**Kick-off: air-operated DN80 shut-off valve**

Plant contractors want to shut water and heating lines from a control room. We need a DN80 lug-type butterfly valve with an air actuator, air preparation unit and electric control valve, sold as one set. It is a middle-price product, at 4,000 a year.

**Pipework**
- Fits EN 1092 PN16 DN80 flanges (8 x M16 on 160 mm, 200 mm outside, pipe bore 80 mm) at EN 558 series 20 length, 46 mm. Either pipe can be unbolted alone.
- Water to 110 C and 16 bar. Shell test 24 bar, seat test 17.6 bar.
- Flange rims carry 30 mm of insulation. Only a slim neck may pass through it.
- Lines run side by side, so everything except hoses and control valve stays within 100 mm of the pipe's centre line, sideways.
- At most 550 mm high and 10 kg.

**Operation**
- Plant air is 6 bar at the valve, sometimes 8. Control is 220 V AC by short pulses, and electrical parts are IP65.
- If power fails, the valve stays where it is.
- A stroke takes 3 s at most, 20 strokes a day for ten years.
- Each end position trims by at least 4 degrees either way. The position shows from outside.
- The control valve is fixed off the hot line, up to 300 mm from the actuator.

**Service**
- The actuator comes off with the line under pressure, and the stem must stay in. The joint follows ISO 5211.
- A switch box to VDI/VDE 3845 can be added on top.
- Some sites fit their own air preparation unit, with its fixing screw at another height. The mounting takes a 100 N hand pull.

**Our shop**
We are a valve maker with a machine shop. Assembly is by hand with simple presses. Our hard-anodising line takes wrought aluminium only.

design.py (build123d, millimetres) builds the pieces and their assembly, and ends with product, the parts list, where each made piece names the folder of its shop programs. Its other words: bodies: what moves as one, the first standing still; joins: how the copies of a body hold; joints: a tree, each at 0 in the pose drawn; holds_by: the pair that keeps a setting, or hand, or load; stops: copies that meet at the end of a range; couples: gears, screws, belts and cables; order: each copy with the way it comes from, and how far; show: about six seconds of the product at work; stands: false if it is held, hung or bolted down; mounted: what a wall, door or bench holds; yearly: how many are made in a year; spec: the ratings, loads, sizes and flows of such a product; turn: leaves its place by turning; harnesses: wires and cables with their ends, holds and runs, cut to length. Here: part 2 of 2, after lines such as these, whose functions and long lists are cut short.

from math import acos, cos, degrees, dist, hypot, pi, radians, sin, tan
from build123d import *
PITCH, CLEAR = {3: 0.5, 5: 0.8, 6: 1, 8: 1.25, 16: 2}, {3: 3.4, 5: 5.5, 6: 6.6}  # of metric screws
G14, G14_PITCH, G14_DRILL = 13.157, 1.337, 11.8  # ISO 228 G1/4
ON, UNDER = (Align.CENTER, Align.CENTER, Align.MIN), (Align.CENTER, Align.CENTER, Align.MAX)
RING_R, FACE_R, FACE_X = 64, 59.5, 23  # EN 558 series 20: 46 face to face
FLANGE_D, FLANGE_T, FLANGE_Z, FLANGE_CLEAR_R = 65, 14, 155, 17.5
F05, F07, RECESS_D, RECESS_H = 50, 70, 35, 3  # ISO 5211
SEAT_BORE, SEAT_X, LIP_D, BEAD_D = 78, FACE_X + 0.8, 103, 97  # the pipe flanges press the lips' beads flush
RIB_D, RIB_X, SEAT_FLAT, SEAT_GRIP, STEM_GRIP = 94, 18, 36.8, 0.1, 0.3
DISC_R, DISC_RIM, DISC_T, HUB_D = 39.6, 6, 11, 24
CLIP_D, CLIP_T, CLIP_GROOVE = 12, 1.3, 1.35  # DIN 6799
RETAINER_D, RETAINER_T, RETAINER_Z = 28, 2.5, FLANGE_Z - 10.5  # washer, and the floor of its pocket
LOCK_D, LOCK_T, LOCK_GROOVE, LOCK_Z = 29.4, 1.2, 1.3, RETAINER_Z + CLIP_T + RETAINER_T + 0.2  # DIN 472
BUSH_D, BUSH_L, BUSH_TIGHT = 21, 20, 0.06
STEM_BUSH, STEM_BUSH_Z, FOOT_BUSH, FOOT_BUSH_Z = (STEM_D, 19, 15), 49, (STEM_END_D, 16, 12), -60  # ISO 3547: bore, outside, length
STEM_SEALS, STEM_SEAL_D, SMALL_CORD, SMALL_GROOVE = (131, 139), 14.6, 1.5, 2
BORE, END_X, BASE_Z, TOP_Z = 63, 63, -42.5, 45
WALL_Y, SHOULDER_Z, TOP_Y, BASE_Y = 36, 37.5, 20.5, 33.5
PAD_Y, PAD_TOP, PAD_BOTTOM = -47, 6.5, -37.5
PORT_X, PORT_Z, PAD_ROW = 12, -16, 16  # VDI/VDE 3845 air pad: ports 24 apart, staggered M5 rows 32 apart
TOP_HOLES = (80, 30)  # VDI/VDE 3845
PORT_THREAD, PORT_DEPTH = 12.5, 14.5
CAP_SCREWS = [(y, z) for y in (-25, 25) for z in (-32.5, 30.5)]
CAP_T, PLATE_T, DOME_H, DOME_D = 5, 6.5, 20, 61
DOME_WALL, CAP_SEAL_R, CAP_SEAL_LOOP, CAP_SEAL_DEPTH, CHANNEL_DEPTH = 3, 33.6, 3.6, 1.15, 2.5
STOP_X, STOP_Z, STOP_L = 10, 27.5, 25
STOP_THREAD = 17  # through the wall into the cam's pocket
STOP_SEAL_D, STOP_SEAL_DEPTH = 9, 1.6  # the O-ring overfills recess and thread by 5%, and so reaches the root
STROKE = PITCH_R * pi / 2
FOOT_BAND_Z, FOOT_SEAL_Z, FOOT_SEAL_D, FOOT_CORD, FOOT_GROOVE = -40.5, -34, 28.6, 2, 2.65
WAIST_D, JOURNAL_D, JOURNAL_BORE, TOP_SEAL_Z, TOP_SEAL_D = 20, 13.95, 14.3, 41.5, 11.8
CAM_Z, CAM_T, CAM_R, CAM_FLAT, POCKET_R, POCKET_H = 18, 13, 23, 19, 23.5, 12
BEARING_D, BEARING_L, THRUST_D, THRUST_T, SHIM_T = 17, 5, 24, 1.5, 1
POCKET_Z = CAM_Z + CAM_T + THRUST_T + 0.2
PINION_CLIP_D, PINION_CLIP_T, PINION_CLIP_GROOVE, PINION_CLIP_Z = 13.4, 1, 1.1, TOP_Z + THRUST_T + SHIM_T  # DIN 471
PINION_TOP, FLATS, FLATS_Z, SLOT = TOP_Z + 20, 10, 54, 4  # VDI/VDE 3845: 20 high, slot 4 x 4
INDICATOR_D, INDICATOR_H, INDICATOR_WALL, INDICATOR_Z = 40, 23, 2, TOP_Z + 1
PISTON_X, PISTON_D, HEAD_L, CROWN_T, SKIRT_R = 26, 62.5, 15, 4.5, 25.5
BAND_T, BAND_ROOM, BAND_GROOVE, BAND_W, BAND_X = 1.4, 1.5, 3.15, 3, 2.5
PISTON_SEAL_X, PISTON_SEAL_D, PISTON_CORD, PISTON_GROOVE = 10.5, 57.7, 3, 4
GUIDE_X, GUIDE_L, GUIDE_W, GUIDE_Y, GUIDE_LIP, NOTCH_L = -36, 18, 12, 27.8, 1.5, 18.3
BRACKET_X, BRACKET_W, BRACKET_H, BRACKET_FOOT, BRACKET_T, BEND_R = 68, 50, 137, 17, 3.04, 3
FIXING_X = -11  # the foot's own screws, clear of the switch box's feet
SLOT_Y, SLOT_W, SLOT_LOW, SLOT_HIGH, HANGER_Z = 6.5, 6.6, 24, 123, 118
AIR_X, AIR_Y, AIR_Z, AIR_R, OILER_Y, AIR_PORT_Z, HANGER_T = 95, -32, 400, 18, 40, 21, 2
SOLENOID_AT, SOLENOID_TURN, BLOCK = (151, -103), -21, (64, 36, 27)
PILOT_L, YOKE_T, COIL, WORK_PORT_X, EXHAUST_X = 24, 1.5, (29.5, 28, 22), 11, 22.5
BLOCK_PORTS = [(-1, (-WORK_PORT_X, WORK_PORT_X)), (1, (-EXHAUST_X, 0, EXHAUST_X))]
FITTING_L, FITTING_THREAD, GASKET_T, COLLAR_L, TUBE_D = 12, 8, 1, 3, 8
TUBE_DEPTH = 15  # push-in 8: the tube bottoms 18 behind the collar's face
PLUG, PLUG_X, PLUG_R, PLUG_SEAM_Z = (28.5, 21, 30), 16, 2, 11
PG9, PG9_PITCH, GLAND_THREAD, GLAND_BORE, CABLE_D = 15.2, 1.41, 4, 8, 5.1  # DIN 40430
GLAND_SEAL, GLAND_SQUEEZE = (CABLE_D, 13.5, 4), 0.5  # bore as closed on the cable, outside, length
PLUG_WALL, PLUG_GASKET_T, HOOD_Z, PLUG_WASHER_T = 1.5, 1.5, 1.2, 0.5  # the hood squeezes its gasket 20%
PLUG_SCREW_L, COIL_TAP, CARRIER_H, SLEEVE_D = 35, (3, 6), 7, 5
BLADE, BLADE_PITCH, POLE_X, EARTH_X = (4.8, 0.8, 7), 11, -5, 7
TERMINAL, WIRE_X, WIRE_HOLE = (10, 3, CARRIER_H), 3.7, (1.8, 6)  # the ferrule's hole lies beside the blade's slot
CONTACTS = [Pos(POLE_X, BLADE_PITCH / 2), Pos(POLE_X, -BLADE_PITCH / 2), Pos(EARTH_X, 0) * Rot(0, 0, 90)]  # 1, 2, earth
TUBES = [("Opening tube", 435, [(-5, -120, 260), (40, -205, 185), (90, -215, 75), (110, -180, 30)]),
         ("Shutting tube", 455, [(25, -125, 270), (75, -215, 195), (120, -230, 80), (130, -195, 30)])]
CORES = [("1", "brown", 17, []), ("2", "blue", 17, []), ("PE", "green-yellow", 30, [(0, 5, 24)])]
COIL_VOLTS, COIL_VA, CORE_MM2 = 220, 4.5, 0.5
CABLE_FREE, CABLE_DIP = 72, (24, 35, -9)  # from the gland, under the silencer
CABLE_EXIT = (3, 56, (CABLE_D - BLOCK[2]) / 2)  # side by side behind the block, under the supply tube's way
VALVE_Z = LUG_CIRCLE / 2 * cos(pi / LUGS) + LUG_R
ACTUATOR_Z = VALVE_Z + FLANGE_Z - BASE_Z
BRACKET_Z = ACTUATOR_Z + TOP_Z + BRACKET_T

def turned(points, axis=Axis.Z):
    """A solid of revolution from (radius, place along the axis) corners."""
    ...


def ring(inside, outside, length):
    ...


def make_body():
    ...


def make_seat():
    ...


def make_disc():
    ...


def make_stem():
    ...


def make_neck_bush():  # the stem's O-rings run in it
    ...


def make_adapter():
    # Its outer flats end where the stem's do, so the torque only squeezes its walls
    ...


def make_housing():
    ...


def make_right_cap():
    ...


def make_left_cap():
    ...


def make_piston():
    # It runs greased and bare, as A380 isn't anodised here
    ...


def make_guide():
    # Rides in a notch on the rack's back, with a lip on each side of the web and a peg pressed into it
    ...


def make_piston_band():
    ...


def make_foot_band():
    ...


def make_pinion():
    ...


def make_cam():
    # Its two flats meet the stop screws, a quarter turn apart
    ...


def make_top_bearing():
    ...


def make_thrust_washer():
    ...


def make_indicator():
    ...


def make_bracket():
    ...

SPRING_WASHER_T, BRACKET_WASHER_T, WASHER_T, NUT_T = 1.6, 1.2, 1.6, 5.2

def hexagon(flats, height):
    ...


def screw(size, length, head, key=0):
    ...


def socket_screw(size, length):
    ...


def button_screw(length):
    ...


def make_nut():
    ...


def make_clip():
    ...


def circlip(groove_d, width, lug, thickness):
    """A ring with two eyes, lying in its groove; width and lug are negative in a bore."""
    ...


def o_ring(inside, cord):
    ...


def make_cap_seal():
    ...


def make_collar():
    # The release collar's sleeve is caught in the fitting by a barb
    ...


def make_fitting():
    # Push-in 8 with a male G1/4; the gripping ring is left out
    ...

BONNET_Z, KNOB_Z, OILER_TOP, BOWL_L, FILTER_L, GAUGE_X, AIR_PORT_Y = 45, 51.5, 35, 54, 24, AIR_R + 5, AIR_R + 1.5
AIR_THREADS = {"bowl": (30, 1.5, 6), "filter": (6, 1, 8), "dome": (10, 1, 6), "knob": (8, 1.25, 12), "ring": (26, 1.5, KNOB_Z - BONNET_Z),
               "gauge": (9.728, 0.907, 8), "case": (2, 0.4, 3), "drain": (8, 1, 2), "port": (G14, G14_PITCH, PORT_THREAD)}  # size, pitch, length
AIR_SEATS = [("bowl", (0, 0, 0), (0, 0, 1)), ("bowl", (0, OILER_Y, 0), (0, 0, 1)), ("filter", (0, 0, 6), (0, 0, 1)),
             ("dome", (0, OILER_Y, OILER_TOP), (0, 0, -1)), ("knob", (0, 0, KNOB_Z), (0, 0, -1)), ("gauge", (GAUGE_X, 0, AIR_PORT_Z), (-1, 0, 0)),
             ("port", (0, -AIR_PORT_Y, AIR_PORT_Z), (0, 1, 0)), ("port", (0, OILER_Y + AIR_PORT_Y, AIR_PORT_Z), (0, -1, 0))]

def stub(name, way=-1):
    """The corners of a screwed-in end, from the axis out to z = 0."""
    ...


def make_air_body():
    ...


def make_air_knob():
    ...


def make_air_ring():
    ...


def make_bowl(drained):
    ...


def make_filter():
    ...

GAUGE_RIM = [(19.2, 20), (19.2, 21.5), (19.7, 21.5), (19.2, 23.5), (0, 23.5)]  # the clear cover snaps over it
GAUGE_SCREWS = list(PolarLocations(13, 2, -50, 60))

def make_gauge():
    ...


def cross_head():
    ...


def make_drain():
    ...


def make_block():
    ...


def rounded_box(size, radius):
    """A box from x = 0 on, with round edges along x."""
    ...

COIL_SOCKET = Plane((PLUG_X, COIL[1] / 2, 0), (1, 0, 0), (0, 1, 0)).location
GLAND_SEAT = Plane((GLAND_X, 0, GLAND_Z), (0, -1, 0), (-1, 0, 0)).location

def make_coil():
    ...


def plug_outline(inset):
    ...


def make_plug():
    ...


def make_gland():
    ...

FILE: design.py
def make_carrier():
    # Its sleeve keeps the cores off the screw, and bears the hood's roof
    with BuildPart() as carrier:
        extrude(plug_outline(PLUG_WALL), CARRIER_H)
        Cylinder(SLEEVE_D / 2, PLUG[2] - PLUG_WALL - HOOD_Z, align=ON)
        Hole(CLEAR[3] / 2)
        with Locations(*CONTACTS):
            Box(*TERMINAL, align=ON, mode=Mode.SUBTRACT)
    return carrier.part


def make_terminal():
    # Its clamp screw and contact spring are left out
    with BuildPart() as terminal:
        Box(*TERMINAL, align=ON)
        with Locations((0, 0, 0.5 - HOOD_Z)):
            Box(*BLADE, align=ON, mode=Mode.SUBTRACT)
        with Locations((WIRE_X, 0, CARRIER_H)):
            Hole(WIRE_HOLE[0] / 2, WIRE_HOLE[1])
    return terminal.part


def make_plug_gasket():
    with BuildPart() as gasket:
        extrude(plug_outline(0), PLUG_GASKET_T)
        Hole(CLEAR[3] / 2)
        with Locations(*CONTACTS):
            Box(*BLADE, align=ON, mode=Mode.SUBTRACT)
    return gasket.part


def make_silencer():
    with BuildPart() as silencer:
        add(turned([(0, -FITTING_THREAD), (G14 / 2, -FITTING_THREAD), (G14 / 2, 0), (3, 0), (3, 17), (6, 17), (6, 21.5, 1), (0, 21.5)]))
        add(hexagon(14, 6))
    return silencer.part


valve, actuator = Pos(0, 0, VALVE_Z), Pos(0, 0, ACTUATOR_Z)
air_set = Pos(AIR_X, AIR_Y, AIR_Z)
solenoid = Pos(*SOLENOID_AT, BLOCK[2] / 2) * Rot(0, 0, SOLENOID_TURN)
FRONT, BACK, RIGHT, LEFT, DOWN = Rot(90, 0, 0), Rot(-90, 0, 0), Rot(0, 90, 0), Rot(0, -90, 0), Rot(180, 0, 0)
pistons = [actuator * Rot(0, 0, turn) * Pos(PISTON_X, 0, 0) for turn in (0, 180)]
cap_screws = [actuator * Pos(way * (END_X + PLATE_T), y, z) * Rot(0, way * 90, 0) for way in (1, -1) for y, z in CAP_SCREWS]
flange_bolts = [valve * Pos(0, 0, FLANGE_Z - FLANGE_T) * place * DOWN for place in PolarLocations(F05 / 2, 4, 45, rotate=False)]
stops = [actuator * Pos(x, -WALL_Y, STOP_Z) * FRONT for x in (STOP_X, -STOP_X)]
gauge = air_set * Pos(GAUGE_X, 0, AIR_PORT_Z) * RIGHT
hanger = Pos(BRACKET_X, SLOT_Y, BRACKET_Z + HANGER_Z)
hanger_lock = hanger * LEFT * Pos(0, 0, WASHER_T)
bracket_screws = [Pos(BRACKET_X + FIXING_X, way * TOP_HOLES[1] / 2, BRACKET_Z) for way in (-1, 1)]
ends = [solenoid * Rot(0, turn, 0) * Pos(BLOCK[0] / 2, 0, 0) for turn in (0, 180)]
plugs = [end * Pos(PILOT_L + YOKE_T, 0, 0) * COIL_SOCKET for end in ends]
fittings = [*[actuator * Pos(x, PAD_Y, PORT_Z) * FRONT for x in (-PORT_X, PORT_X)],
            *[solenoid * Pos(x, -BLOCK[1] / 2, 0) * FRONT for x in (-WORK_PORT_X, WORK_PORT_X)],
            solenoid * Pos(0, BLOCK[1] / 2, 0) * BACK, air_set * Pos(0, OILER_Y + AIR_PORT_Y, AIR_PORT_Z) * BACK]  # for the supply tube


if __name__ == "__main__":
    piston, nut, fitting, head = make_piston(), make_nut(), make_fitting(), cross_head()
    spring_washer, washer, collar = ring(6.1, 11.8, SPRING_WASHER_T), ring(6.4, 12, WASHER_T), make_collar()
    assembly = Compound(children=[
        valve * make_body(),  # Body-1
        valve * make_seat(),  # Seat-1
        valve * make_disc(),  # Disc-1
        valve * make_stem(),  # Stem-1
        valve * Pos(0, 0, RETAINER_Z - BUSH_L) * make_neck_bush(),  # Neck bush-1
        valve * Pos(0, 0, STEM_BUSH_Z) * ring(*STEM_BUSH),  # Stem bush-1
        valve * Pos(0, 0, FOOT_BUSH_Z) * ring(*FOOT_BUSH),  # Foot bush-1
        *[valve * Pos(0, 0, z) * o_ring(14.5, SMALL_CORD) for z in STEM_SEALS],  # Stem O-ring
        valve * Pos(0, 0, RETAINER_Z) * make_clip(),  # Circlip-1
        valve * Pos(0, 0, RETAINER_Z + CLIP_T) * ring(15, RETAINER_D, RETAINER_T),  # Retaining washer-1
        valve * Pos(0, 0, LOCK_Z) * circlip(LOCK_D, -2.9, -4.8, LOCK_T),  # Body circlip-1
        valve * Pos(0, 0, FLANGE_Z + 1) * make_adapter(),  # Stem adapter-1
        *[place * spring_washer for place in [*flange_bolts, *cap_screws, hanger_lock]],  # Spring washer
        *[place * Pos(0, 0, SPRING_WASHER_T) * screw(6, 25, hexagon(10, 4)) for place in flange_bolts],  # Mounting bolt
        actuator * make_housing(),  # Housing-1
        actuator * Pos(END_X, 0, 0) * make_right_cap(),  # Right cap-1
        actuator * Pos(-END_X, 0, 0) * make_left_cap(),  # Left cap-1
        *[actuator * Plane.YZ.offset(way * (END_X + CAP_SEAL_DEPTH / 2)).location * make_cap_seal() for way in (1, -1)],  # Cap O-ring
        *[place * Pos(0, 0, SPRING_WASHER_T) * socket_screw(6, 20) for place in cap_screws],  # Cap screw
        *[place * piston for place in pistons],  # Piston
        *[place * Pos(PISTON_SEAL_X, 0, 0) * RIGHT * o_ring(57.5, PISTON_CORD) for place in pistons],  # Piston O-ring
        *[place * Pos(BAND_X, 0, 0) * RIGHT * make_piston_band() for place in pistons],  # Piston band
        *[place * Pos(GUIDE_X, 0, 0) * make_guide() for place in pistons],  # Rack guide
        actuator * make_pinion(),  # Pinion-1
        actuator * Pos(0, 0, CAM_Z) * make_cam(),  # Stop cam-1
        actuator * Pos(0, 0, FOOT_BAND_Z) * make_foot_band(),  # Foot band-1
        actuator * Pos(0, 0, FOOT_SEAL_Z) * o_ring(28.5, FOOT_CORD),  # Foot O-ring-1
        actuator * Pos(0, 0, TOP_SEAL_Z) * o_ring(11.5, SMALL_CORD),  # Top O-ring-1
        actuator * Pos(0, 0, POCKET_Z) * make_top_bearing(),  # Top bearing-1
        actuator * Pos(0, 0, TOP_Z) * make_thrust_washer(),  # Thrust washer-1
        actuator * Pos(0, 0, TOP_Z + THRUST_T) * ring(14, 20, SHIM_T),  # Shim-1
        actuator * Pos(0, 0, PINION_CLIP_Z) * circlip(PINION_CLIP_D, 2.1, 3.5, PINION_CLIP_T),  # Pinion circlip-1
        actuator * Pos(0, 0, INDICATOR_Z) * make_indicator(),  # Indicator-1
        actuator * Pos(0, 0, PINION_TOP + INDICATOR_WALL) * button_screw(14),  # Indicator screw-1
        *[place * Pos(0, 0, STOP_L + CAM_FLAT - WALL_Y) * screw(6, STOP_L, hexagon(10, 4)) for place in stops],  # Stop screw
        *[place * Pos(0, 0, -STOP_SEAL_DEPTH / 2) * o_ring(5, 2) for place in stops],  # Stop O-ring
        *[place * washer for place in [*stops, hanger * LEFT]],  # Washer
        *[place * Pos(0, 0, WASHER_T) * nut for place in stops],  # Nut
        hanger_lock * Pos(0, 0, SPRING_WASHER_T) * nut,  # Nut-3
        Pos(BRACKET_X, 0, BRACKET_Z) * make_bracket(),  # Bracket-1
        *[place * ring(5.1, 9.2, BRACKET_WASHER_T) for place in bracket_screws],  # Bracket washer
        *[place * Pos(0, 0, BRACKET_WASHER_T) * socket_screw(5, 12) for place in bracket_screws],  # Bracket screw
        hanger * Pos(BRACKET_T + HANGER_T, 0, 0) * RIGHT * screw(6, 20, hexagon(10, 4)),  # Hanger screw-1
        air_set * make_air_body(),  # Air set body-1
        air_set * Pos(0, 0, BONNET_Z) * make_air_ring(),  # Air set ring-1
        air_set * Pos(0, 0, KNOB_Z) * make_air_knob(),  # Air set knob-1
        air_set * make_bowl(True),  # Filter bowl-1
        air_set * Pos(0, OILER_Y, 0) * make_bowl(False),  # Oil bowl-1
        air_set * Pos(AIR_SEATS[2][1]) * make_filter(),  # Filter element-1
        air_set * Pos(AIR_SEATS[2][1]) * Pos(0, 0, -FILTER_L) * turned([*stub("filter", 1), (8, 0), (11.5, -2.5), (11.5, -3.5), (0, -3.5)]),  # Filter baffle-1
        air_set * Pos(0, 0, -BOWL_L) * make_drain(),  # Drain-1
        air_set * Pos(0, OILER_Y, OILER_TOP) * turned([*stub("dome"), (7, 0), (6.5, 9, 3), (0, 9)]),  # Oil dome-1
        gauge * make_gauge(),  # Gauge-1
        gauge * turned([*GAUGE_RIM, (0, 25), (20.8, 25, 1), (20.8, 20)]),  # Gauge glass-1
        *[gauge * place * DOWN * screw(2, 3, head) for place in GAUGE_SCREWS],  # Gauge screw
        solenoid * make_block(),  # Solenoid block-1
        *[end * rounded_box((PILOT_L, BLOCK[1], BLOCK[2] - 1), 1.5) for end in ends],  # Solenoid pilot
        *[end * Pos(PILOT_L, 0, 0) * rounded_box((YOKE_T, BLOCK[1], BLOCK[2] - 1), 2) for end in ends],  # Solenoid plate
        *[end * Pos(15, -BLOCK[1] / 2, 0) * FRONT * ring(2, 6.5, 1) for end in ends],  # Solenoid button
        *[end * Pos(PILOT_L + YOKE_T, way * 16, way * 7) * RIGHT * head for end in ends for way in (1, -1)],  # Solenoid screw
        *[end * Pos(PILOT_L + YOKE_T, 0, 0) * make_coil() for end in ends],  # Solenoid coil
        *[place * make_plug() for place in plugs],  # Solenoid plug
        *[place * GLAND_SEAT * make_gland() for place in plugs],  # Solenoid gland
        *[place * GLAND_SEAT * Pos(0, 0, GLAND_SQUEEZE - GLAND_THREAD - GLAND_SEAL[2]) * ring(*GLAND_SEAL) for place in plugs],  # Gland seal
        *[place * contact * Box(*BLADE, align=ON) for place in plugs for contact in CONTACTS],  # Coil blade
        *[place * Pos(0, 0, HOOD_Z) * contact * make_terminal() for place in plugs for contact in CONTACTS],  # Plug terminal
        *[place * Pos(0, 0, HOOD_Z) * make_carrier() for place in plugs],  # Terminal carrier
        *[place * make_plug_gasket() for place in plugs],  # Plug gasket
        *[place * Pos(0, 0, PLUG[2]) * ring(3, 6, PLUG_WASHER_T) for place in plugs],  # Plug washer
        *[place * Pos(0, 0, PLUG[2] + PLUG_WASHER_T) * screw(3, PLUG_SCREW_L, scale(head, 1.5)) for place in plugs],  # Plug screw
        *[solenoid * Pos(x, BLOCK[1] / 2, 0) * BACK * make_silencer() for x in (-EXHAUST_X, EXHAUST_X)],  # Silencer
        *[place * ring(13.2, 16, GASKET_T) for place in fittings],  # Sealing washer
        *[place * fitting for place in fittings],  # Fitting
        *[place * Pos(0, 0, FITTING_L) * collar for place in fittings[:2]],  # White collar
        *[place * Pos(0, 0, FITTING_L) * collar for place in fittings[2:]],  # Black collar
    ])


def made(folder, material, finish, **more):
    return {"folder": folder, "material": material, "finish": finish, **more}


def bought(name, finish, material, grams, **more):
    return {"bought": name, "finish": finish, "material": material, "grams": grams, **more}


def copies(piece, *numbers):
    return [f"{piece}-{n}" for n in numbers]


def put(names, way, travel):
    return {"put": [names] if isinstance(names, str) else names, "from": list(way), "travel": travel}


def thread(male, size, pitch, length, at=(0, 0, 0), way=(0, 0, -1)):
    return {"male": male, "d": size, "pitch": pitch, "from": list(at), "to": list(Vector(at) + Vector(way) * length)}


def lead_end(by, place, **more):
    return {"by": by, "at": list(place.position), "out": list(Plane(place).z_dir), **more}


def passage(place):
    return {"at": list(place.position), "along": list(-Plane(place).z_dir)}


def led(place, points):
    """Points of that place, in the product's frame."""
    return [list((place * Pos(point)).position) for point in points]


def air_tube(n, name, length, way):
    """From a work port of the solenoid valve to the actuator, pushed home at both ends."""
    stop, mouth, inside = Pos(0, 0, FITTING_L - TUBE_DEPTH), Pos(0, 0, FITTING_L + COLLAR_L / 2), TUBE_DEPTH + COLLAR_L / 2
    ports = [("actuator", n, "White"), ("solenoid", n + 2, "Black")]
    return {"name": name,
            "ends": {end: lead_end("fitting", fittings[k] * stop, on=f"Fitting-{k + 1}") for end, k, _ in ports},
            "holds": {f"{end} collar": {"by": f"{colour} collar-{n + 1}", **passage(fittings[k] * mouth)} for end, k, colour in ports},
            "runs": [["actuator", inside, "actuator collar", length, *map(list, way), "solenoid collar", inside, "solenoid"]],
            "cables": [{"kind": "PU hose 8x5 light blue", "d": TUBE_D, "from": "solenoid", "to": "actuator"}]}


def coil_cable(n, side, job):
    """From a plug's screw terminals through its gland; it goes on to the plant's control, which switches and fuses it."""
    plug, amps = plugs[n - 1], round(COIL_VA / COIL_VOLTS, 2)
    seal = plug * GLAND_SEAT * Pos(0, 0, -GLAND_THREAD - (GLAND_SEAL[2] - GLAND_SQUEEZE) / 2)
    dip, away = [(side * x, y, z) for x, y, z in (CABLE_DIP, CABLE_EXIT)]
    nets = [(f"L_{job.upper()}", amps), ("N", amps), ("PE", 0)]
    return {"name": f"{job} coil cable", "after": f"Solenoid gland-{n}",
            "ends": {"control": lead_end("open", solenoid * Pos(away) * FRONT, keyed=f"cable marked {job.upper()} at both ends"),
                     "jacket": {"by": "strip", **passage(seal * Pos(0, 0, -GLAND_SEAL[2]))},
                     **{f"t{pin}": lead_end("ferrule", plug * contact * Pos(WIRE_X, 0, HOOD_Z + CARRIER_H), on=f"Plug terminal-{k}")
                        for k, ((pin, *_), contact) in enumerate(zip(CORES, CONTACTS), 3 * n - 2)}},
            "holds": {"gland": {"by": f"Gland seal-{n}", **passage(seal), "after": f"Terminal carrier-{n}"}},
            "runs": [["control", CABLE_FREE, *led(solenoid, [dip]), "gland", GLAND_SEAL[2], "jacket"],
                     *[["jacket", length, *led(plug, points), f"t{pin}"] for pin, _, length, points in CORES]],
            "cables": [{"kind": f"3x{CORE_MM2} PUR cable 300/500 V", "d": CABLE_D, "from": "control", "to": "jacket",
                        "cores": [[net, pin, pin, colour, load] for (net, load), (pin, colour, *_) in zip(nets, CORES)]}],
            "wires": [[net, f"jacket.{pin}", f"t{pin}.1", f"{CORE_MM2} mm2 {colour}", load] for (net, load), (pin, colour, *_) in zip(nets, CORES)]}


def plug_steps(n):
    """A plug is wired in the hand through its slack gland, which is tightened once the carrier is in; then it goes onto the coil."""
    frame = Plane(plugs[n - 1])
    return [{"group": f"plug {n}", "steps": [
        {"put": [f"Solenoid plug-{n}"]}, put(f"Gland seal-{n}", -frame.x_dir, 15), put(f"Solenoid gland-{n}", -frame.x_dir, 15),
        put([f"Terminal carrier-{n}", *copies("Plug terminal", 3 * n - 2, 3 * n - 1, 3 * n)], -frame.z_dir, 35)]},
        *[put(name, frame.z_dir, 40) for name in (f"Plug gasket-{n}", f"@plug {n}", f"Plug washer-{n}", f"Plug screw-{n}")]]


X, Y, Z = Vector(1, 0, 0), Vector(0, 1, 0), Vector(0, 0, 1)
AIR_SET = "filter regulator and lubricator G1/4, 0.5 to 9 bar"
GAUGE = "pressure gauge 40 mm, 0 to 10 bar, G1/8 at the back"
SOLENOID = "5/2 double solenoid valve G1/4, 220 V 4.5 VA, IP65"
COIL_PLUG = "valve plug DIN 43650 industrial form B (11 mm), 2 poles and earth, 250 V 10 A, screw terminals to 1.5 mm2, PG9 gland, IP65"
FITTING = "push-in fitting G1/4 for 8 mm tube"
WRAPPED_BUSH = "PTFE-lined wrapped bronze bush ISO 3547, %g x %g x %g"
STAINLESS = {"finish": "stainless steel", "material": "stainless steel 304"}
air_parts = {
    "Air set body": bought(AIR_SET, "black paint", "aluminium A380", 230, threads=[
        thread(True, *AIR_THREADS["ring"], (0, 0, KNOB_Z)), *[thread(False, *AIR_THREADS[name], at, way) for name, at, way in AIR_SEATS]]),
    "Air set ring": bought(AIR_SET, "#d8232a plastic", "ABS", 4, threads=[thread(False, *AIR_THREADS["ring"], way=Z)]),
    "Air set knob": bought(AIR_SET, "black plastic", "ABS", 14, threads=[thread(True, *AIR_THREADS["knob"])]),
    "Filter bowl": bought(AIR_SET, "clear", "PC", 16, threads=[thread(True, *AIR_THREADS["bowl"], way=Z), thread(False, *AIR_THREADS["drain"], (0, 0, -BOWL_L), Z)]),
    "Oil bowl": bought(AIR_SET, "clear", "PC", 16, threads=[thread(True, *AIR_THREADS["bowl"], way=Z)]),
    "Filter element": bought(AIR_SET, "brass", "sintered bronze", 10, threads=[
        thread(True, *AIR_THREADS["filter"], way=Z), thread(False, *AIR_THREADS["filter"], (0, 0, -FILTER_L), Z)]),
    "Filter baffle": bought(AIR_SET, "white plastic", "acetal (POM)", 1.5, threads=[thread(True, *AIR_THREADS["filter"], way=Z)]),
    "Drain": bought(AIR_SET, "brass", "brass C360", 8, threads=[thread(True, *AIR_THREADS["drain"], way=Z)]),
    "Oil dome": bought(AIR_SET, "clear", "PC", 2, threads=[thread(True, *AIR_THREADS["dome"])])}
solenoid_parts = {
    "Solenoid block": bought(SOLENOID, "#dedbd2 paint", "aluminium A380", 150, threads=[
        thread(False, G14, G14_PITCH, PORT_THREAD, (x, way * BLOCK[1] / 2, 0), -way * Y) for way, ports in BLOCK_PORTS for x in ports]),
    "Solenoid pilot": bought(SOLENOID, "#2b2c30 plastic", "PA6-GF30", 30),
    "Solenoid plate": bought(SOLENOID, "stainless steel", "stainless steel 430", 10),
    "Solenoid screw": bought(SOLENOID, "blackened steel", "bolt steel 23MnB4", 0.1),
    "Solenoid button": bought(SOLENOID, "#d8232a plastic", "acetal (POM)", 0.05),
    "Solenoid coil": bought(SOLENOID, "#2b2c30 plastic", "PBT-GF30", 60, threads=[thread(False, 3, PITCH[3], COIL_TAP[1], COIL_SOCKET.position, -Y)]),
    "Coil blade": bought(SOLENOID, "tin", "brass C260", 0.2)}
plug_parts = {  # a plug comes with each coil
    "Solenoid plug": bought(COIL_PLUG, "clear", "PC", 7, threads=[thread(False, PG9, PG9_PITCH, GLAND_THREAD + 1, GLAND_SEAT.position, X)]),
    "Solenoid gland": bought(COIL_PLUG, "black plastic", "PA6", 2, threads=[thread(True, PG9, PG9_PITCH, GLAND_THREAD)]),
    "Gland seal": bought(COIL_PLUG, "black rubber", "rubber NBR", 0.6),
    "Terminal carrier": bought(COIL_PLUG, "grey plastic", "PA6-GF30 V0", 3),
    "Plug terminal": bought(COIL_PLUG, "tin", "brass C260", 1.5),
    "Plug gasket": bought(COIL_PLUG, "black rubber", "rubber NBR", 1),
    "Plug washer": bought(COIL_PLUG, "white plastic", "PA6", 0.01),
    "Plug screw": bought(COIL_PLUG, *STAINLESS.values(), 2, threads=[thread(True, 3, PITCH[3], PLUG_SCREW_L)])}
FLANGE_AT = [0, 0, VALVE_Z + FLANGE_Z]
LINE_BAR, SEAT_TORQUE = 16, 29000  # bar, N mm
to_ports = Plane(fittings[2]).z_dir

product = {
    "name": "Pneumatically actuated lug butterfly valve DN80 PN16",
    "yearly": 4000,
    "pieces": {
        "Body": made("body", "ductile iron", "#2233a0 paint"),
        "Seat": made("seat", "rubber EPDM", "black rubber"),
        "Disc": made("disc", "stainless steel 304", "stainless steel"),
        "Stem": made("stem", "stainless steel 420", "stainless steel"),
        "Neck bush": made("neck_bush", "bronze CuSn12", "bronze"),
        "Stem adapter": made("adapter", "sintered steel", "blackened steel"),
        "Housing": made("housing", "aluminium 6063-T6", "anodised aluminium", threads=[
            *[thread(False, G14, G14_PITCH, PORT_THREAD, (x, PAD_Y, PORT_Z), Y) for x in (-PORT_X, PORT_X)],
            *[thread(False, 6, 1, STOP_THREAD, (x, -WALL_Y, STOP_Z), Y) for x in (-STOP_X, STOP_X)]]),
        "Right cap": made("right_cap", "aluminium A380", "#d0161f paint"),
        "Left cap": made("left_cap", "aluminium A380", "#d0161f paint"),
        "Piston": made("piston", "aluminium A380", "aluminium"),
        "Piston band": made("piston_band", "acetal (POM)", "white plastic", flexible=True),
        "Rack guide": made("guide", "acetal (POM)", "white plastic"),
        "Pinion": made("pinion", "alloy steel 42CrMo4", "nickel"),
        "Stop cam": made("cam", "sintered steel", "blackened steel"),
        "Foot band": made("foot_band", "acetal (POM)", "white plastic", flexible=True),
        "Top bearing": made("top_bearing", "bronze CuSn12", "bronze"),
        "Thrust washer": made("thrust_washer", "acetal (POM)", "white plastic"),
        "Indicator": made("indicator", "ABS", "black plastic"),
        "Bracket": made("bracket", "structural steel S355", "black paint"),
        "Stem bush": bought(WRAPPED_BUSH % STEM_BUSH, "bronze", "phosphor bronze", 7),
        "Foot bush": bought(WRAPPED_BUSH % FOOT_BUSH, "bronze", "phosphor bronze", 4.5),
        "Stem O-ring": {"bought": "ORING 14.5x1.5", "material": "rubber EPDM"},
        "Top O-ring": {"bought": "ORING 11.5x1.5", "material": "rubber NBR"},
        "Foot O-ring": {"bought": "ORING 28.5x2", "material": "rubber NBR"},
        "Piston O-ring": {"bought": "ORING 57.5x3", "material": "rubber NBR"},
        "Stop O-ring": {"bought": "ORING 5x2", "material": "rubber NBR"},
        "Cap O-ring": bought("O-ring 67 x 1.5, laid in a pear-shaped groove", "black rubber", "rubber NBR", 0.5),
        "Retaining washer": {"bought": "ISO7089 M14"},
        "Circlip": {"bought": "DIN6799 12"},
        "Body circlip": bought("circlip for bores DIN 472 28 x 1.2", "blackened steel", "spring steel", 1.8, flexible=True),
        "Pinion circlip": bought("circlip for shafts DIN 471 14 x 1", "stainless steel", "stainless spring steel 301", 0.6, flexible=True),
        "Shim": bought("shim washer DIN 988 14 x 20 x 1", *STAINLESS.values(), 1),
        "Spring washer": bought("spring washer DIN 127 for M6", *STAINLESS.values(), 1),
        "Mounting bolt": {"bought": "ISO4017 M6x25", **STAINLESS},
        "Cap screw": {"bought": "ISO4762 M6x20", **STAINLESS},
        "Stop screw": {"bought": f"ISO4017 M6x{STOP_L}", **STAINLESS, "material": "stainless steel 316"},  # class A4-80
        "Washer": {"bought": "ISO7089 M6", **STAINLESS},
        "Nut": {"bought": "ISO4032 M6", **STAINLESS},
        "Indicator screw": {"bought": "ISO7380 M6x14", "finish": "black plastic", "material": "PA6"},  # finger tight
        "Bracket washer": bought("spring washer DIN 127 for M5", *STAINLESS.values(), 0.4),
        "Bracket screw": {"bought": "ISO4762 M5x12", **STAINLESS},
        "Hanger screw": {"bought": "ISO4017 M6x20", **STAINLESS},
        **air_parts, **solenoid_parts, **plug_parts,
        "Gauge": bought(GAUGE, "black paint", "steel DC01", 45, threads=[
            thread(True, *AIR_THREADS["gauge"]), *[thread(False, *AIR_THREADS["case"], place.position, Z) for place in GAUGE_SCREWS]]),
        "Gauge glass": bought(GAUGE, "clear", "PC", 3),
        "Gauge screw": bought(GAUGE, "nickel", "brass C260", 0.1, threads=[thread(True, *AIR_THREADS["case"])]),
        "Silencer": bought("throttle silencer G1/4", "brass", "brass C360", 18, threads=[thread(True, G14, G14_PITCH, FITTING_THREAD)]),
        "Fitting": bought(FITTING, "nickel", "brass C360", 15, threads=[thread(True, G14, G14_PITCH, FITTING_THREAD)]),
        "Sealing washer": bought("sealing washer for G1/4", "black plastic", "PA6", 0.1),
        "White collar": bought(FITTING, "white plastic", "acetal (POM)", 0.5),
        "Black collar": bought(FITTING, "black plastic", "acetal (POM)", 0.5)},
    "bodies": {
        "frame": ["Body-1"],
        "spindle": ["Pinion-1", "Stop cam-1", "Foot band-1", "Foot O-ring-1", "Top O-ring-1", "Shim-1", "Indicator-1", "Indicator screw-1",
                    "Stem adapter-1", "Stem-1", "Disc-1", *copies("Stem O-ring", 1, 2), "Circlip-1", "Pinion circlip-1"],
        **{f"{side} piston": [f"{piece}-{n}" for piece in ("Piston", "Piston O-ring", "Piston band", "Rack guide")]
           for n, side in ((1, "right"), (2, "left"))}},
    "joins": [*[[bush, "Body-1", "press"] for bush in ("Neck bush-1", "Stem bush-1", "Foot bush-1")], ["Top bearing-1", "Housing-1", "press"],
              *[[f"Rack guide-{n}", f"Piston-{n}", "press"] for n in (1, 2)],
              ["Body circlip-1", "Body-1", "clamp"]],  # 30.1 across when free, it springs against the floor of its groove
    # Air holds the spindle on its stops; the seat's grip holds it only with the air off
    "joints": [
        {"name": "turn", "type": "hinge", "on": "frame", "moves": "spindle", "at": [0, 0, ACTUATOR_Z], "axis": list(Z), "range": [0, 90],
         "holds_by": ["Seat-1", "Disc-1"]},
        *[{"name": f"{side} stroke", "type": "slide", "on": "frame", "moves": f"{side} piston", "at": list(place.position), "axis": list(way), "range": [0, STROKE]}
          for side, place, way in zip(("right", "left"), pistons, (X, -X))]],
    "couples": [{"follows": f"{side} stroke", "drive": "turn", "ratio": STROKE / 90, "between": [f"Piston-{n}", "Pinion-1"]}
                for n, side in ((1, "right"), (2, "left"))],
    # Each stop screw trims its end by 5 degrees either way; both are drawn set and locked
    "stops": [{"joint": "turn", "at": 0, "between": ["Stop cam-1", "Stop screw-1"]},
              {"joint": "turn", "at": 90, "between": ["Stop cam-1", "Stop screw-2"]}],
    # The solenoid valve lies on its two tubes' ends; the installer mounts it, and cuts the supply tube from the air set to suit
    "harnesses": [*[air_tube(n, *tube) for n, tube in enumerate(TUBES)],
                  coil_cable(1, 1, "Shut"), coil_cable(2, -1, "Open")],  # cut to the site's length, and drawn to behind the block
    "order": [
        {"put": ["Body-1"]},
        put("Foot bush-1", Z, 220), put("Stem bush-1", Z, 110), put("Neck bush-1", Z, 35),
        put("Seat-1", -X, 60), {**put("Disc-1", -X, 70), "turn": {"at": [0, 0, VALVE_Z], "axis": list(Z), "angle": 90}},
        {"group": "stem", "steps": [{"put": ["Stem-1"]}, put("Stem O-ring-1", Z, 45), put("Stem O-ring-2", Z, 45), put("Circlip-1", -X, 20)]},
        # The stem's clip lies under the washer, and that under the body's circlip: the stem can't be blown out
        put("@stem", Z, 240), put("Retaining washer-1", Z, 30), put("Body circlip-1", Z, 30), put("Stem adapter-1", Z, 20),
        # The cam is held up through the open cylinder; turning the pinion winds both pistons in together; grease holds the cap seals
        {"group": "actuator", "steps": [
            {"put": ["Housing-1"]}, put("Top bearing-1", -Z, 90), {"put": ["Stop cam-1"], "path": [list(-Z * 25), list(X * 90)]},
            {"group": "pinion", "steps": [{"put": ["Pinion-1"]}, put("Foot O-ring-1", -Z, 15), put("Foot band-1", -Z, 10), put("Top O-ring-1", Z, 30)]},
            put("@pinion", -Z, 120), put("Thrust washer-1", Z, 25), put("Shim-1", Z, 25), put("Pinion circlip-1", Z, 25),
            *[step for n, way in ((1, X), (2, -X)) for step in (
                {"group": f"piston {n}", "steps": [{"put": [f"Piston-{n}"]}, put(f"Piston band-{n}", way, 30), put(f"Piston O-ring-{n}", way, 30),
                                                   put(f"Rack guide-{n}", way.cross(Z), 10)]},
                put(f"@piston {n}", way, 100))],
            put("Cap O-ring-1", X, 10), put("Right cap-1", X, 30), put(copies("Spring washer", 5, 6, 7, 8), X, 20), put(copies("Cap screw", 1, 2, 3, 4), X, 30),
            put("Cap O-ring-2", -X, 10), put("Left cap-1", -X, 30), put(copies("Spring washer", 9, 10, 11, 12), -X, 20), put(copies("Cap screw", 5, 6, 7, 8), -X, 30),
            *[step for n in (1, 2) for step in (
                {"group": f"stop {n}", "steps": [{"put": [f"Stop screw-{n}"]}, *[put(f"{piece}-{n}", Y, STOP_L) for piece in ("Nut", "Washer", "Stop O-ring")]]},
                put(f"@stop {n}", -Y, STOP_L))]]},
        put("@actuator", Z, 30),
        *[{"put": copies(piece, *pair), "path": [list(-Z * 27), list(way * 40)]}
          for piece in ("Spring washer", "Mounting bolt") for pair, way in (((1, 4), X), ((2, 3), -X))],
        put("Indicator-1", Z, 25), put("Indicator screw-1", Z, 20), put("Bracket-1", Z, 20),
        put(copies("Bracket washer", 1, 2), Z, 15), put(copies("Bracket screw", 1, 2), Z, 15),
        put([f"{piece}-1" for piece in air_parts], X, 30),
        put("Hanger screw-1", X, 25), put("Washer-3", -X, 20), put("Spring washer-13", -X, 20), put("Nut-3", -X, 20),
        put(["Gauge-1", "Gauge glass-1", *copies("Gauge screw", 1, 2)], X, 15),
        put(copies("Sealing washer", 1, 2), -Y, 15), put(copies("Fitting", 1, 2) + copies("White collar", 1, 2), -Y, 15),
        put("Sealing washer-6", Y, 15), put(["Fitting-6", "Black collar-4"], Y, 15),
        put(["Solenoid block-1", *copies("Solenoid screw", 3, 4), *copies("Coil blade", 3, 4, 5, 6)] +
            [f"{piece}-{n}" for piece in list(solenoid_parts)[1:] for n in (1, 2)], Z, 40),
        put("Sealing washer-5", -to_ports, 15), put(["Fitting-5", "Black collar-3"], -to_ports, 15),
        put(copies("Silencer", 1, 2), -to_ports, 15), put(copies("Sealing washer", 3, 4), to_ports, 15),
        put(copies("Fitting", 3, 4) + copies("Black collar", 1, 2), to_ports, 15), *plug_steps(1), *plug_steps(2)],
    "show": [{"move": {"turn": 90}, "seconds": 2}, {"move": {"turn": 90}, "seconds": 1}, {"move": {"turn": 0}, "seconds": 2}, {"move": {"turn": 0}, "seconds": 1}],
    "stands": False, "mounted": ["Body-1"],  # bolted between pipe flanges
    "spec": {
        "volts": COIL_VOLTS, "watts": COIL_VA, "ip": 65,  # one solenoid coil; its rating is in VA
        "mates": [["Body-1", "wafer valve 80", [-FACE_X, 0, VALVE_Z], list(X)], ["Body-1", "PCD 160"], ["Body-1", "M16"], ["Body-1", "F05 valve top", FLANGE_AT, list(Z)],
                  ["Housing-1", "F05 actuator", FLANGE_AT, list(-Z)], ["Housing-1", "F07 actuator", FLANGE_AT, list(-Z)], ["Housing-1", "NAMUR pad"],
                  *[[piece, "G1/4 port"] for piece in ("Housing-1", "Air set body-1", "Solenoid block-1")],
                  *[[f"Fitting-{n}", "push-in 8", *led(place, [(0, 0, FITTING_L + COLLAR_L)]), list(Plane(place).z_dir)] for n, place in enumerate(fittings[4:], 5)]],
        "work": [{"drive": "right stroke", "by": "fluid", "out": "turn", "travel": 90, "newtons": SEAT_TORQUE, "rated": round(2 * 0.6 * pi * BORE ** 2 / 4)}],
        "loads": [{"on": "Disc-1", "newtons": round(LINE_BAR / 10 * pi * SEAT_BORE ** 2 / 4), "way": list(X), "at": [-HUB_D / 2, 0, VALVE_Z]},
                  {"on": "Disc-1", "newtons": round(SEAT_TORQUE / SEAT_FLAT), "way": list(X), "at": [-DISC_RIM / 2, SEAT_FLAT, VALVE_Z]},
                  {"in": "Housing-1", "bar": 8}, {"in": "Body-1", "bar": LINE_BAR}],
        "flows": [{"of": "water", "bar": LINE_BAR, "in": [-20, 20, VALVE_Z], "out": [20, 20, VALVE_Z], "open": {"turn": 90}, "shut": {"turn": 0}, "bore": 25},
                  *[{"of": "air", "bar": 6, "in": [port, PAD_Y, ACTUATOR_Z + PORT_Z], "out": [x, 0, ACTUATOR_Z - 22], "bore": 2}
                    for port, x in ((-PORT_X, -20), (PORT_X, END_X), (PORT_X, -END_X))]]},
}
